Subject: Grounding adapter for our 600 A elbows

Hello,

We run a 35 kV underground network with 600 A deadbreak T elbows. To earth a cable, crews now have to unbolt the elbow. We need an insulated grounding adapter that stays in the elbow's rear port and offers a place for our earthing clamp once our screw-on insulating cap is off. We would take 2,000 a year, at no more than 90 dollars each to make.

The vaults flood. In service the adapter is live under the cap, at 21.1 kV to earth, 60 Hz. Everything a hand can reach must then be earthed, through no more than 5,000 ohm to a 14 AWG drain wire. Elbow, adapter and cap together must pass 150 kV impulse and 50 kV AC for a minute, with no corona at 26 kV.

Crews only earth dead cables. If someone errs, the adapter must carry 25 kA for 0.17 s with no metal rising more than 100 K, and stand a 1,000 N sideways jerk from the lead.

It must fit:
- Elbow: IEEE 386 port, 35 kV 600 A, tapering from 61.5 mm at the mouth to 39.9 mm, 103.7 mm deep. The cable lug needs flat metal at least 31.75 mm across, with no rubber in the joint. A 5/8-11 UNC stud reaches up to 25 mm past the lug. We tighten to 68 to 81 N m, and undo with as much.
- Cap: bore tapering from 52 to 41.3 mm over 72 mm, then a 1 3/16-12 UN insert for 15 mm of thread. The insert's bore is 27.87 mm, with 60 mm of clear depth beyond the thread.
- Both have earthed outer skins ending in flat rims, 66 mm inside and 80 mm outside.
- Clamp: ASTM F855, for a 1 inch ball, with an 18 mm slot.

Crews carry inch spanners and a torque wrench. Please stay under 2 kg, because it hangs from one stud, and under 100 mm across, to clear the next phase.

Regards,
Network Maintenance

The designer's answer:

**Live under the cap, earthed outside it**

The adapter has two lives. Capped, it is a piece of 35 kV insulation with a live core that carries no load current, since that passes from lug to bushing. Uncapped, it is a dead copper path that may have to carry 25 kA for ten cycles. So the fault, the spanner and the jerk of the lead size the metal, and 21.1 kV sizes the rubber.

The simplest answer is a bare earthing stud that the crew fits after taking the plug out of the rear port. It loses because it opens the elbow for every job. I choose a straight conductor that stays in place, with insulation that fits the elbow at one end and the cap at the other. The ball stands beyond the cap's thread, so unscrewing the cap is all it takes to reach it.

Between elbow and cap, something must join their earthed skins. Conductive paint would do it electrically, but both rims press and rub exactly there. I use a thick collar of semiconducting rubber, bonded to the insulation.

**Copper thick at the ends, thin between**

From the contact face up, the rod passes 1.3 mm of bare copper, 103.7 mm of long cone, 43.5 mm of collar, 72 mm of short cone and 19.1 mm of land and thread: 239.6 mm. The 1.3 mm keeps rubber out of the clamped joint. The contact end is 32 mm across. After a 0.1 mm edge break, 31.8 mm of flat remains for the lug.

A straight 32 mm rod is easiest to turn. But it adds about 47 cm³ of copper, 0.36 kg net of the rubber it displaces, and takes the adapter to about 2.16 kg. It also leaves only 5.7 mm of rubber 18 mm from the contact face. I turn the middle down to 27 mm, with 10 mm ramps blended at R10. The rubber over this waist is then 8 mm or more, and the thicker ends key it against sliding either way. Hard-drawn copper bar, turned, suits 2,000 a year; a forged blank would need dies and still need turning.

The 5/8-11 hole is tapped 41 mm deep. The tap's lead takes five pitches, 11.5 mm, and the countersink 0.5 mm, which leaves 29 mm of full thread for a stud that reaches 25 mm.

The jerk acts at the ball's centre, 281 mm from the contact face. Where the waist begins, 18 mm up, 1,000 N × 263 mm bends a 27 mm tube with a 15.9 mm bore to about 155 MPa. The connecting stud's pull at 81 N m, about 25 kN spread over 25 mm of thread, adds 25 kN × 7/25 / 374 mm², about 19 MPa of compression. I assume a yield of 250 MPa, which soldering heat may lower.

**A hexagon that must also undo the joint**

The crew turns the adapter from the ball end, so the drive must pass through the cap's 27.87 mm bore. A 15/16 inch hexagon measures 27.5 mm over its corners and passes; a 1 inch one measures 29.3 mm and doesn't. The ball is wider than the flats, so this is a job for an open spanner or crowfoot.

At 81 N m the spanner presses on half of each of two flats: 81 N m / 9.2 mm = 8.8 kN on 6.9 × 7.6 mm. That is 168 MPa on average and about 340 MPa at the corner. Copper would bruise, so ball and rod can't be one copper piece. One piece in phosphor bronze would work, but it takes about 2.1 kg of a dearer bar, mostly where copper is good enough. The 90 dollars decides it: a short bronze stud, with an assumed yield of 390 MPa, screwed into the copper rod. A 7/8 inch hexagon would bring the corner to about 385 MPa, so 15/16 it is.

A plain screwed joint would let go when the crew undoes the adapter. Thread adhesive insulates, and it weakens at the rubber's curing heat. I solder thread and seat with Sn96Ag4. The thread offers π × 18 × 28.6 mm, about 1,620 mm², at 9 mm radius, so 81 N m shears it at 5.6 MPa. I allow 20 MPa briefly.

The neck is the smallest section in the fault path. At 15.9 mm it has 199 mm² and carries 126 A/mm². With 126² × 0.17 s × 9.1e-5 ohm mm / 0.00335 J/mm³K, it rises 73 K. That holds for C54400 bronze; C52100 would rise about 107 K, so the order must name the grade. A 14 mm neck would rise about 120 K. The clamp's 18 mm slot clears the neck by 1 mm a side, and 17 mm of parallel neck gives it room to tilt. The ball's top stands 19.1 + 54 = 73.1 mm beyond the short cone, inside the cap's 15 + 60 = 75 mm.

**Rubber injected between rod and collar**

The collar's bore is 68.2 mm at its middle, which leaves 20.6 mm of insulation round the waist. The stress at the rod is 21.1 kV / (13.5 mm × ln(34.1/13.5)) = 1.7 kV/mm. The collar is 76.2 mm across, so its rims face the flat rims of elbow and cap. Two opposed eyes, 88 mm over all, take the drain wire; the adapter stops at whatever angle the torque gives, and one of them always faces within a quarter turn of the crew.

Moulding both compounds in a two-shot press would save handling, but at 2,000 a year the press and tool work against the price. The collar gets a simple two-plate tool, parted through the eyes, with 1° of draft each way on the band. That draft also narrows the bore towards the middle, which keys the collar on the body.

The body is grey, peroxide-cured EPDM, injected under vacuum between primed rod and collar. Cast epoxy would insulate as well, but EPDM bonds to an EPDM collar in the same cure. The mould halves draw along the axis, so no seam runs down a cone to let water in. Split jaws shut on a plain land under the cap's thread; 2.1 mm of it stays bare.

The rod holds the rubber's length while it shrinks, so all of the shrinkage, about 6% by volume, comes out of the wall. At the long cone's foot, 6% more ring area round the 27 mm rod means cutting the cavity about 63.0 mm for a 61.5 mm cone. First shots must prove this.

**From solder pot to test bay**

No bought components go in, only bar, solder, primer and compounds. The stud and its hole are tinned, and the stud is screwed home into molten solder, which drives the air out. Then the rod is blasted and coated with a semiconducting bonding primer, which also screens its surface. A screwed-in spigot seals the contact face and pilots the rod in the mould; the collar goes round it, and the rubber is injected and cured at 160 to 180 °C, safely below the solder's 221 °C. Every adapter is then tested for collar resistance, AC withstand and corona.

**Where it stands against the brief**

- Mass: met, 1.8 kg (copper 1.07, bronze 0.23, solder 0.03, rubber about 0.48).
- Width: met, 88 mm over the eyes.
- Lug and stud: met, with 31.8 mm of flat, 1.3 mm clear of the rubber, and 29 mm of full thread. The flat has only 0.05 mm to spare, so its diameter and edge break must be held.
- Elbow port and cap bore: drawn to your sizes; the fit is to be tested on first mouldings. If these are the free bores, nothing squeezes the cones against water and corona, and they must be thickened. Please confirm that, and that the lug lies 1.3 mm behind the port's taper; any less keeps the elbow's rim off the collar.
- Cap thread and insert: not met as drawn. By your sizes the insert begins where the cap's taper ends, and its 27.87 mm bore can't pass the 2.1 mm of bare land, 29.4 mm across. The land alone would stop the cap up to 2.1 mm short, with its rim off the collar and its skin unearthed. The 27.3 mm relief under the thread must still be lengthened down to the rubber, with the mould's jaws shutting on it. Then 10.9 mm of thread engages. The other 4.1 mm passes beyond the insert's thread, so it must be turned down to 27.3 mm too, unless your cap is wider than 30 mm there.
- Cap depth: met on paper, with 0.19 mm a side over the hexagon's corners and 73.1 mm of the 75 mm beyond the cone used. The drawing must still limit the soldered stud's run-out to suit.
- Clamp: met, a 25.4 mm ball on a 15.9 mm neck.
- 68 to 81 N m, both ways: met by calculation, but the hexagon's corners reach 0.87 of yield. A worn spanner will mark them. The torque wrench needs a 15/16 inch crowfoot, set square to its handle; do your crews have one?
- 25 kA for 0.17 s: met by calculation in the metal, 73 K at the neck; the clamp's contact on the ball is to be tested. The adapter is replaced after a fault.
- 1,000 N jerk: the ball stud holds in bending, with 1,000 N × 44.5 mm / 474 mm³, about 94 MPa, at its relief. The rod's 174 MPa isn't yet shown to hold: its yield must be measured after soldering. The joint at the lug is to be tested. At 68 N m the stud clamps with about 21 kN, and one edge begins to lift at 21 kN × 5 mm / 281 mm, about 370 N. Lifting isn't yet letting go. At 1,000 N, copper yielding at 250 MPa bears on 88 mm² at the opposite edge, centred 12.7 mm off the axis, and the stud holds the rod with 281 N m / 12.7 mm, about 22 kN; at 81 N m it already bears 25 kN. This leaves out the stud's own bending and assumes a lug as hard as the rod, both to be worked out before release, and I can't count on the elbow's rubber to help. So the joint must be pulled with 1,000 N on your lug and stud while 25 kA flows, because the current crowds into that edge too.
- Earthed outside: the collar has about 54 ohm from rim to rim (1 ohm m × 43.5 mm / 800 mm²). From an eye I estimate a few hundred ohm, to be measured against the 5,000.
- Impulse, AC and corona: to be tested, mated and capped. The rubber thins to 4 and 6 mm at the cone tips; I rely on these lying inside the live inner screens of elbow and cap.
- Flooding: to be tested. It depends on clean, greased cones, and the adapter must never be energised bare.
- 90 dollars: not costed; material, machining, moulding and testing must be priced first. Turned bar, bronze only in the stud and simple separate rubber tools serve it.

design.py (build123d, millimetres) builds the pieces and their assembly, and ends with product, the parts list, where each made piece names the folder of its shop programs. Its other words: bodies: what moves as one, the first standing still; joins: how the copies of a body hold; order: each copy with the way it comes from, and how far; stands: false if it is held, hung or bolted down; mounted: what a wall, door or bench holds; part_of: the larger machine; yearly: how many are made in a year; spec: the ratings, loads, sizes and flows of such a product; tools: tool points with their payload.

FILE: design.py
"""Deadbreak grounding adapter with ball stud, 35 kV, 600 A."""
from math import ceil, cos, radians, tan

from build123d import *

INCH = 25.4
LENGTH = 293.6

# The two compounds of EPDM
INSULATING_RUBBER = "insulating EPDM, grey, peroxide-cured, 1e13 ohm m at least"
SCREEN_RUBBER = "semiconducting EPDM, carbon-filled, peroxide-cured, 1 ohm m at most"
SHRINKAGE = 0.02

LONG_TIP_D, LONG_FOOT_D, LONG_L = 39.9, 61.5, 103.7
PROUD = 1.3  # contact face beyond the tip
SHORT_TIP_D, SHORT_FOOT_D, SHORT_L = 41.3, 52, 72
TIP_R, FOOT_R = 1, 1

# Shield collar
COLLAR_D, COLLAR_L, COLLAR_R, COLLAR_DRAFT = 76.2, 43.5, 2, 1
COLLAR_WALL = 4  # at the parting line
EYE_SPAN, EYE_H, EYE_R = 88, 8.5, 0.6
EYE_W, EYE_HOLE = 8, 2.5  # for a 14 AWG drain wire

# Conductor
CAP_THREAD_D, CAP_PITCH, CAP_THREAD_L = 30, INCH / 12, 15  # 1 3/16-12 UN-2A, for the insulating cap
CAP_ROOT_D, CAP_ROOT_W, FLANK = 27.5, 0.4, 30
CAP_CHAMFER, CAP_RELIEF, CAP_RELIEF_D = 1.4, 2, 27.3
LAND_D, LAND_L = 29.4, 5  # plain land on which the rubber ends
CONTACT_D, CONTACT_L, CONTACT_BREAK = 32, 8, 0.1  # contact face for the cable lug, 31.75 at least
WAIST_D, BLEND_L, BLEND_R = 27, 10, 10  # a smooth waist keys the rubber both ways and thickens it
TAP_D, TAP_PITCH, TAP_DRILL = 5 / 8 * INCH, INCH / 11, 13.5  # 5/8-11 UNC, for the connecting stud
SHANK_D, SHANK_PITCH, SHANK_DRILL = 3 / 4 * INCH, INCH / 16, 17.5  # 3/4-16 UNF, for the ball stud
TAP_L, DRILL_L = 41, 48  # with the tap's lead of five pitches
SINK, SINK_ANGLE, DRILL_POINT = 0.3, 60, 140

# Ball stud: 1 inch ball for an ASTM F855 earthing clamp
BALL_D, NECK_D, BALL_TOP = 25.4, 15.9, 54
THROAT_R, NECK_R = 2, 5
HEX_AF = 15 / 16 * INCH  # for an open spanner or crowfoot; the cap's thread passes over its corners
HEX_H, HEX_SLOPE, HEX_TURN = 8.5, 25, 45
SHANK_L, SHANK_CHAMFER = 33, 1.2
RELIEF_D, RELIEF_L = 16.9, 3.15

ROD_L = LENGTH - BALL_TOP
RELIEF_Z = ROD_L - CAP_THREAD_L - CAP_RELIEF
RUN_OUT_Z = RELIEF_Z + CAP_RELIEF / 2
CAP_TURNS = ceil((ROD_L - RUN_OUT_Z) / CAP_PITCH)
COLLAR_Z = PROUD + LONG_L + COLLAR_L / 2
BORE_D = COLLAR_D - 2 * COLLAR_WALL
LEAN = COLLAR_L / 2 * tan(radians(COLLAR_DRAFT))
HEX_CORNERS = HEX_AF / cos(radians(30))
TIP_Z = COLLAR_Z + COLLAR_L / 2 + SHORT_L
# Radius and height, from the contact face up
LONG_CONE = (LONG_TIP_D / 2, PROUD), (LONG_FOOT_D / 2, PROUD + LONG_L)
SHORT_CONE = (SHORT_FOOT_D / 2, TIP_Z - SHORT_L), (SHORT_TIP_D / 2, TIP_Z)
WAIST = ((CONTACT_D / 2, CONTACT_L), (WAIST_D / 2, CONTACT_L + BLEND_L),
         (WAIST_D / 2, RELIEF_Z - LAND_L - BLEND_L), (LAND_D / 2, RELIEF_Z - LAND_L))


def rod_outline():
    """Half section of the conductor as turned, from the contact face up."""
    with BuildSketch() as outline:
        Polygon((0, 0), (CONTACT_D / 2 - CONTACT_BREAK, 0), (CONTACT_D / 2, CONTACT_BREAK), *WAIST,
                (LAND_D / 2, RELIEF_Z), (CAP_RELIEF_D / 2, RELIEF_Z),
                (CAP_RELIEF_D / 2, RELIEF_Z + CAP_RELIEF), (CAP_THREAD_D / 2, RELIEF_Z + CAP_RELIEF),
                (CAP_THREAD_D / 2, ROD_L - CAP_CHAMFER), (CAP_THREAD_D / 2 - CAP_CHAMFER, ROD_L),
                (0, ROD_L), align=None)
        fillet([outline.vertices().sort_by_distance(corner)[0] for corner in WAIST], BLEND_R)
    return outline.sketch


def plain_rod():
    """The conductor's outside, on which the rubber is moulded."""
    with BuildPart() as rod:
        with BuildSketch(Plane.XZ):
            add(rod_outline())
        revolve()
    return rod.part


def thread_turn():
    """One turn of the groove of the cap's thread."""
    root, mouth = CAP_ROOT_D / 2, CAP_THREAD_D / 2 + 0.1
    spread = CAP_ROOT_W / 2 + (mouth - root) * tan(radians(FLANK))
    with BuildPart() as groove:
        with BuildLine():
            Helix(CAP_PITCH, CAP_PITCH, root)
        with BuildSketch(Plane.XZ):
            Polygon((root, -CAP_ROOT_W / 2), (mouth, -spread), (mouth, spread), (root, CAP_ROOT_W / 2), align=None)
        sweep(is_frenet=True)
    return groove.part


def tapped_hole(d, drill):
    """A countersunk blind hole from z = 0 up."""
    sink_l, point_l = SINK / tan(radians(SINK_ANGLE / 2)), drill / 2 / tan(radians(DRILL_POINT / 2))
    with BuildPart() as hole:
        with BuildSketch(Plane.XZ):
            Polygon((0, 0), (d / 2 + SINK, 0), (d / 2, sink_l), (d / 2, TAP_L), (drill / 2, TAP_L),
                    (drill / 2, DRILL_L), (0, DRILL_L + point_l), align=None)
        revolve()
    return hole.part


def make_conductor():
    with BuildPart() as rod:
        add(plain_rod())
        groove = thread_turn()
        for turn in range(CAP_TURNS):
            with Locations((0, 0, RUN_OUT_Z + turn * CAP_PITCH)):
                add(groove, mode=Mode.SUBTRACT)
        add(tapped_hole(TAP_D, TAP_DRILL), mode=Mode.SUBTRACT)
        with Locations(Location((0, 0, ROD_L), (180, 0, 0))):
            add(tapped_hole(SHANK_D, SHANK_DRILL), mode=Mode.SUBTRACT)
    return rod.part


def stud_outline():
    """Half section of the ball stud above its seat."""
    slope, corner, centre = tan(radians(HEX_SLOPE)), HEX_CORNERS / 2, BALL_TOP - BALL_D / 2
    foot, throat = (NECK_D / 2, HEX_H + (HEX_AF - NECK_D) / 2 * slope), (NECK_D / 2, centre)
    with BuildSketch() as outline:
        Polygon((0, 0), (corner, 0), (corner, HEX_H - (corner - HEX_AF / 2) * slope), foot, throat, (0, centre), align=None)
        with Locations(Location((0, centre), 180)):
            Circle(BALL_D / 2)
        split(bisect_by=Plane.YZ)
        for point, r in (foot, NECK_R), (throat, THROAT_R):
            fillet(outline.vertices().sort_by_distance(point)[0], r)
    return outline.sketch


def make_ball_stud():
    with BuildPart() as stud:
        with BuildSketch(Plane.XZ):
            add(stud_outline())
        revolve()
        with BuildSketch():
            Circle(HEX_CORNERS)
            RegularPolygon(HEX_AF / 2, 6, major_radius=False, mode=Mode.SUBTRACT)
        extrude(amount=HEX_H + NECK_R, mode=Mode.SUBTRACT)
        with BuildSketch(Plane.XZ):
            Polygon((0, 0), (0, -SHANK_L), (SHANK_D / 2 - SHANK_CHAMFER, -SHANK_L),
                    (SHANK_D / 2, SHANK_CHAMFER - SHANK_L), (SHANK_D / 2, -RELIEF_L),
                    (RELIEF_D / 2, -RELIEF_L), (RELIEF_D / 2, 0), align=None)
        revolve()
    return stud.part


def make_shield_collar():
    """Semiconducting band that links the screens of elbow and cap, with two eyes for a drain wire."""
    with BuildPart() as collar:
        with BuildSketch():
            SlotOverall(EYE_SPAN, EYE_W)
        extrude(amount=EYE_H / 2, both=True)
        fillet(collar.edges().filter_by(Plane.XY), EYE_R)
        Hole((COLLAR_D - COLLAR_WALL) / 2)
        with BuildSketch(Plane.XZ) as band:
            Polygon((BORE_D / 2, 0), (BORE_D / 2 + LEAN, -COLLAR_L / 2), (COLLAR_D / 2 - LEAN, -COLLAR_L / 2),
                    (COLLAR_D / 2, 0), (COLLAR_D / 2 - LEAN, COLLAR_L / 2), (BORE_D / 2 + LEAN, COLLAR_L / 2),
                    align=None)
            fillet(band.vertices().group_by(Axis.X)[-2], COLLAR_R)
        revolve()
        with PolarLocations((EYE_SPAN - EYE_W) / 2, 2):
            Hole(EYE_HOLE / 2)
    return collar.part


def body_outline(long_cone, short_cone):
    """Half section of the two cones and the barrel between them."""
    with BuildSketch() as outline:
        Polygon((0, PROUD), *long_cone, (BORE_D / 2 + LEAN, COLLAR_Z - COLLAR_L / 2), (BORE_D / 2, COLLAR_Z),
                (BORE_D / 2 + LEAN, COLLAR_Z + COLLAR_L / 2), *short_cone, (0, TIP_Z), align=None)
        for point, r in (long_cone[0], TIP_R), (long_cone[-1], FOOT_R), (short_cone[0], FOOT_R), (short_cone[-1], TIP_R):
            fillet(outline.vertices().sort_by_distance(point)[0], r)
    return outline.sketch


def make_insulating_body():
    with BuildPart() as body:
        with BuildSketch(Plane.XZ):
            add(body_outline(LONG_CONE, SHORT_CONE))
        revolve()
        add(plain_rod(), mode=Mode.SUBTRACT)
    return body.part


if __name__ == "__main__":
    assembly = Compound(children=[
        Location((0, 0, 0)) * make_conductor(),  # Conductor-1
        Location((0, 0, 0)) * make_insulating_body(),  # Insulating body-1
        Location((0, 0, COLLAR_Z)) * make_shield_collar(),  # Shield collar-1
        Location((0, 0, ROD_L), (0, 0, HEX_TURN)) * make_ball_stud(),  # Ball stud-1
    ])

product = {
    "name": "Deadbreak grounding adapter with ball stud, 35 kV 600 A",
    "yearly": 2000,
    "pieces": {
        "Conductor": {"folder": "conductor", "material": "copper ETP", "finish": "copper", "threads": [
            {"male": False, "d": TAP_D, "pitch": TAP_PITCH, "from": [0, 0, 0], "to": [0, 0, TAP_L]},
            {"male": False, "d": SHANK_D, "pitch": SHANK_PITCH, "from": [0, 0, ROD_L], "to": [0, 0, ROD_L - TAP_L]}]},
        "Insulating body": {"folder": "insulating_body", "material": "rubber EPDM", "compound": INSULATING_RUBBER,
                            "finish": "#505050 rubber"},
        "Shield collar": {"folder": "shield_collar", "material": "rubber EPDM", "compound": SCREEN_RUBBER,
                          "finish": "#1e1e1e rubber"},
        "Ball stud": {"folder": "ball_stud", "material": "phosphor bronze", "finish": "bronze", "threads": [
            {"male": True, "d": SHANK_D, "pitch": SHANK_PITCH, "from": [0, 0, -RELIEF_L], "to": [0, 0, -SHANK_L]}]},
    },
    "bodies": {"adapter": ["Conductor-1", "Insulating body-1", "Shield collar-1", "Ball stud-1"]},
    "joins": [["Insulating body-1", "Conductor-1", "overmould"],  # on a semiconducting bonding primer
              ["Insulating body-1", "Shield collar-1", "overmould"],
              # Sn96Ag4 fills thread and seat: it locks them and carries the current
              ["Ball stud-1", "Conductor-1", "solder"]],
    "order": [{"put": ["Conductor-1"]},
              # Soft jaws hold the bare waist. The tinned stud is screwed home at 30 N m into a pool of
              # molten solder, which drives the air out through the thread.
              {"put": ["Ball stud-1"], "from": [0, 0, 1], "travel": TAP_L},
              # The mould holds the collar round the conductor
              {"put": ["Shield collar-1"], "from": [0, 0, 1], "travel": LENGTH - LONG_L},
              # The body doesn't slide on: it is injected between the two and cured there
              {"put": ["Insulating body-1"], "from": [0, 0, 1], "travel": LENGTH}],
    "stands": False,
    "mounted": ["Conductor-1"],  # on the connecting stud; the elbow also grips the long cone
    "part_of": "600 A deadbreak elbow connector",
    # The voltage ratings hold only when the adapter is mated and capped; the fault lasts 0.17 s.
    "spec": {"volts": 35000, "amps": 600, "hz": 60, "ka": 25, "bil_kv": 150, "watts_lost": 10,
             "cooling": "conduction into lug and cable",
             "size": [EYE_SPAN, COLLAR_D, LENGTH], "grams": 1800,
             "mates": [["Insulating body-1", "IEEE 386 35 kV 600 A interface", [0, 0, COLLAR_Z - COLLAR_L / 2], [0, 0, -1]],
                       ["Insulating body-1", "maker's threaded insulating cap", [0, 0, COLLAR_Z + COLLAR_L / 2], [0, 0, 1]],
                       ["Conductor-1", "5/8-11 UNC", [0, 0, 0], [0, 0, -1]],
                       ["Conductor-1", "1 3/16-12 UN", [0, 0, RELIEF_Z], [0, 0, 1]],
                       ["Ball stud-1", "ASTM F855 earthing clamp, 25.4 sphere"]],
             "swap": {"pull": [0, 0, 1], "grip": "Ball stud-1", "release": "unscrew by the hexagon", "live": False, "tools": True},
             # The side pull of the earthing lead in a fault
             "loads": [{"on": "Ball stud-1", "newtons": 1000, "way": [1, 0, 0], "at": [0, 0, LENGTH - BALL_D / 2]}]},
}
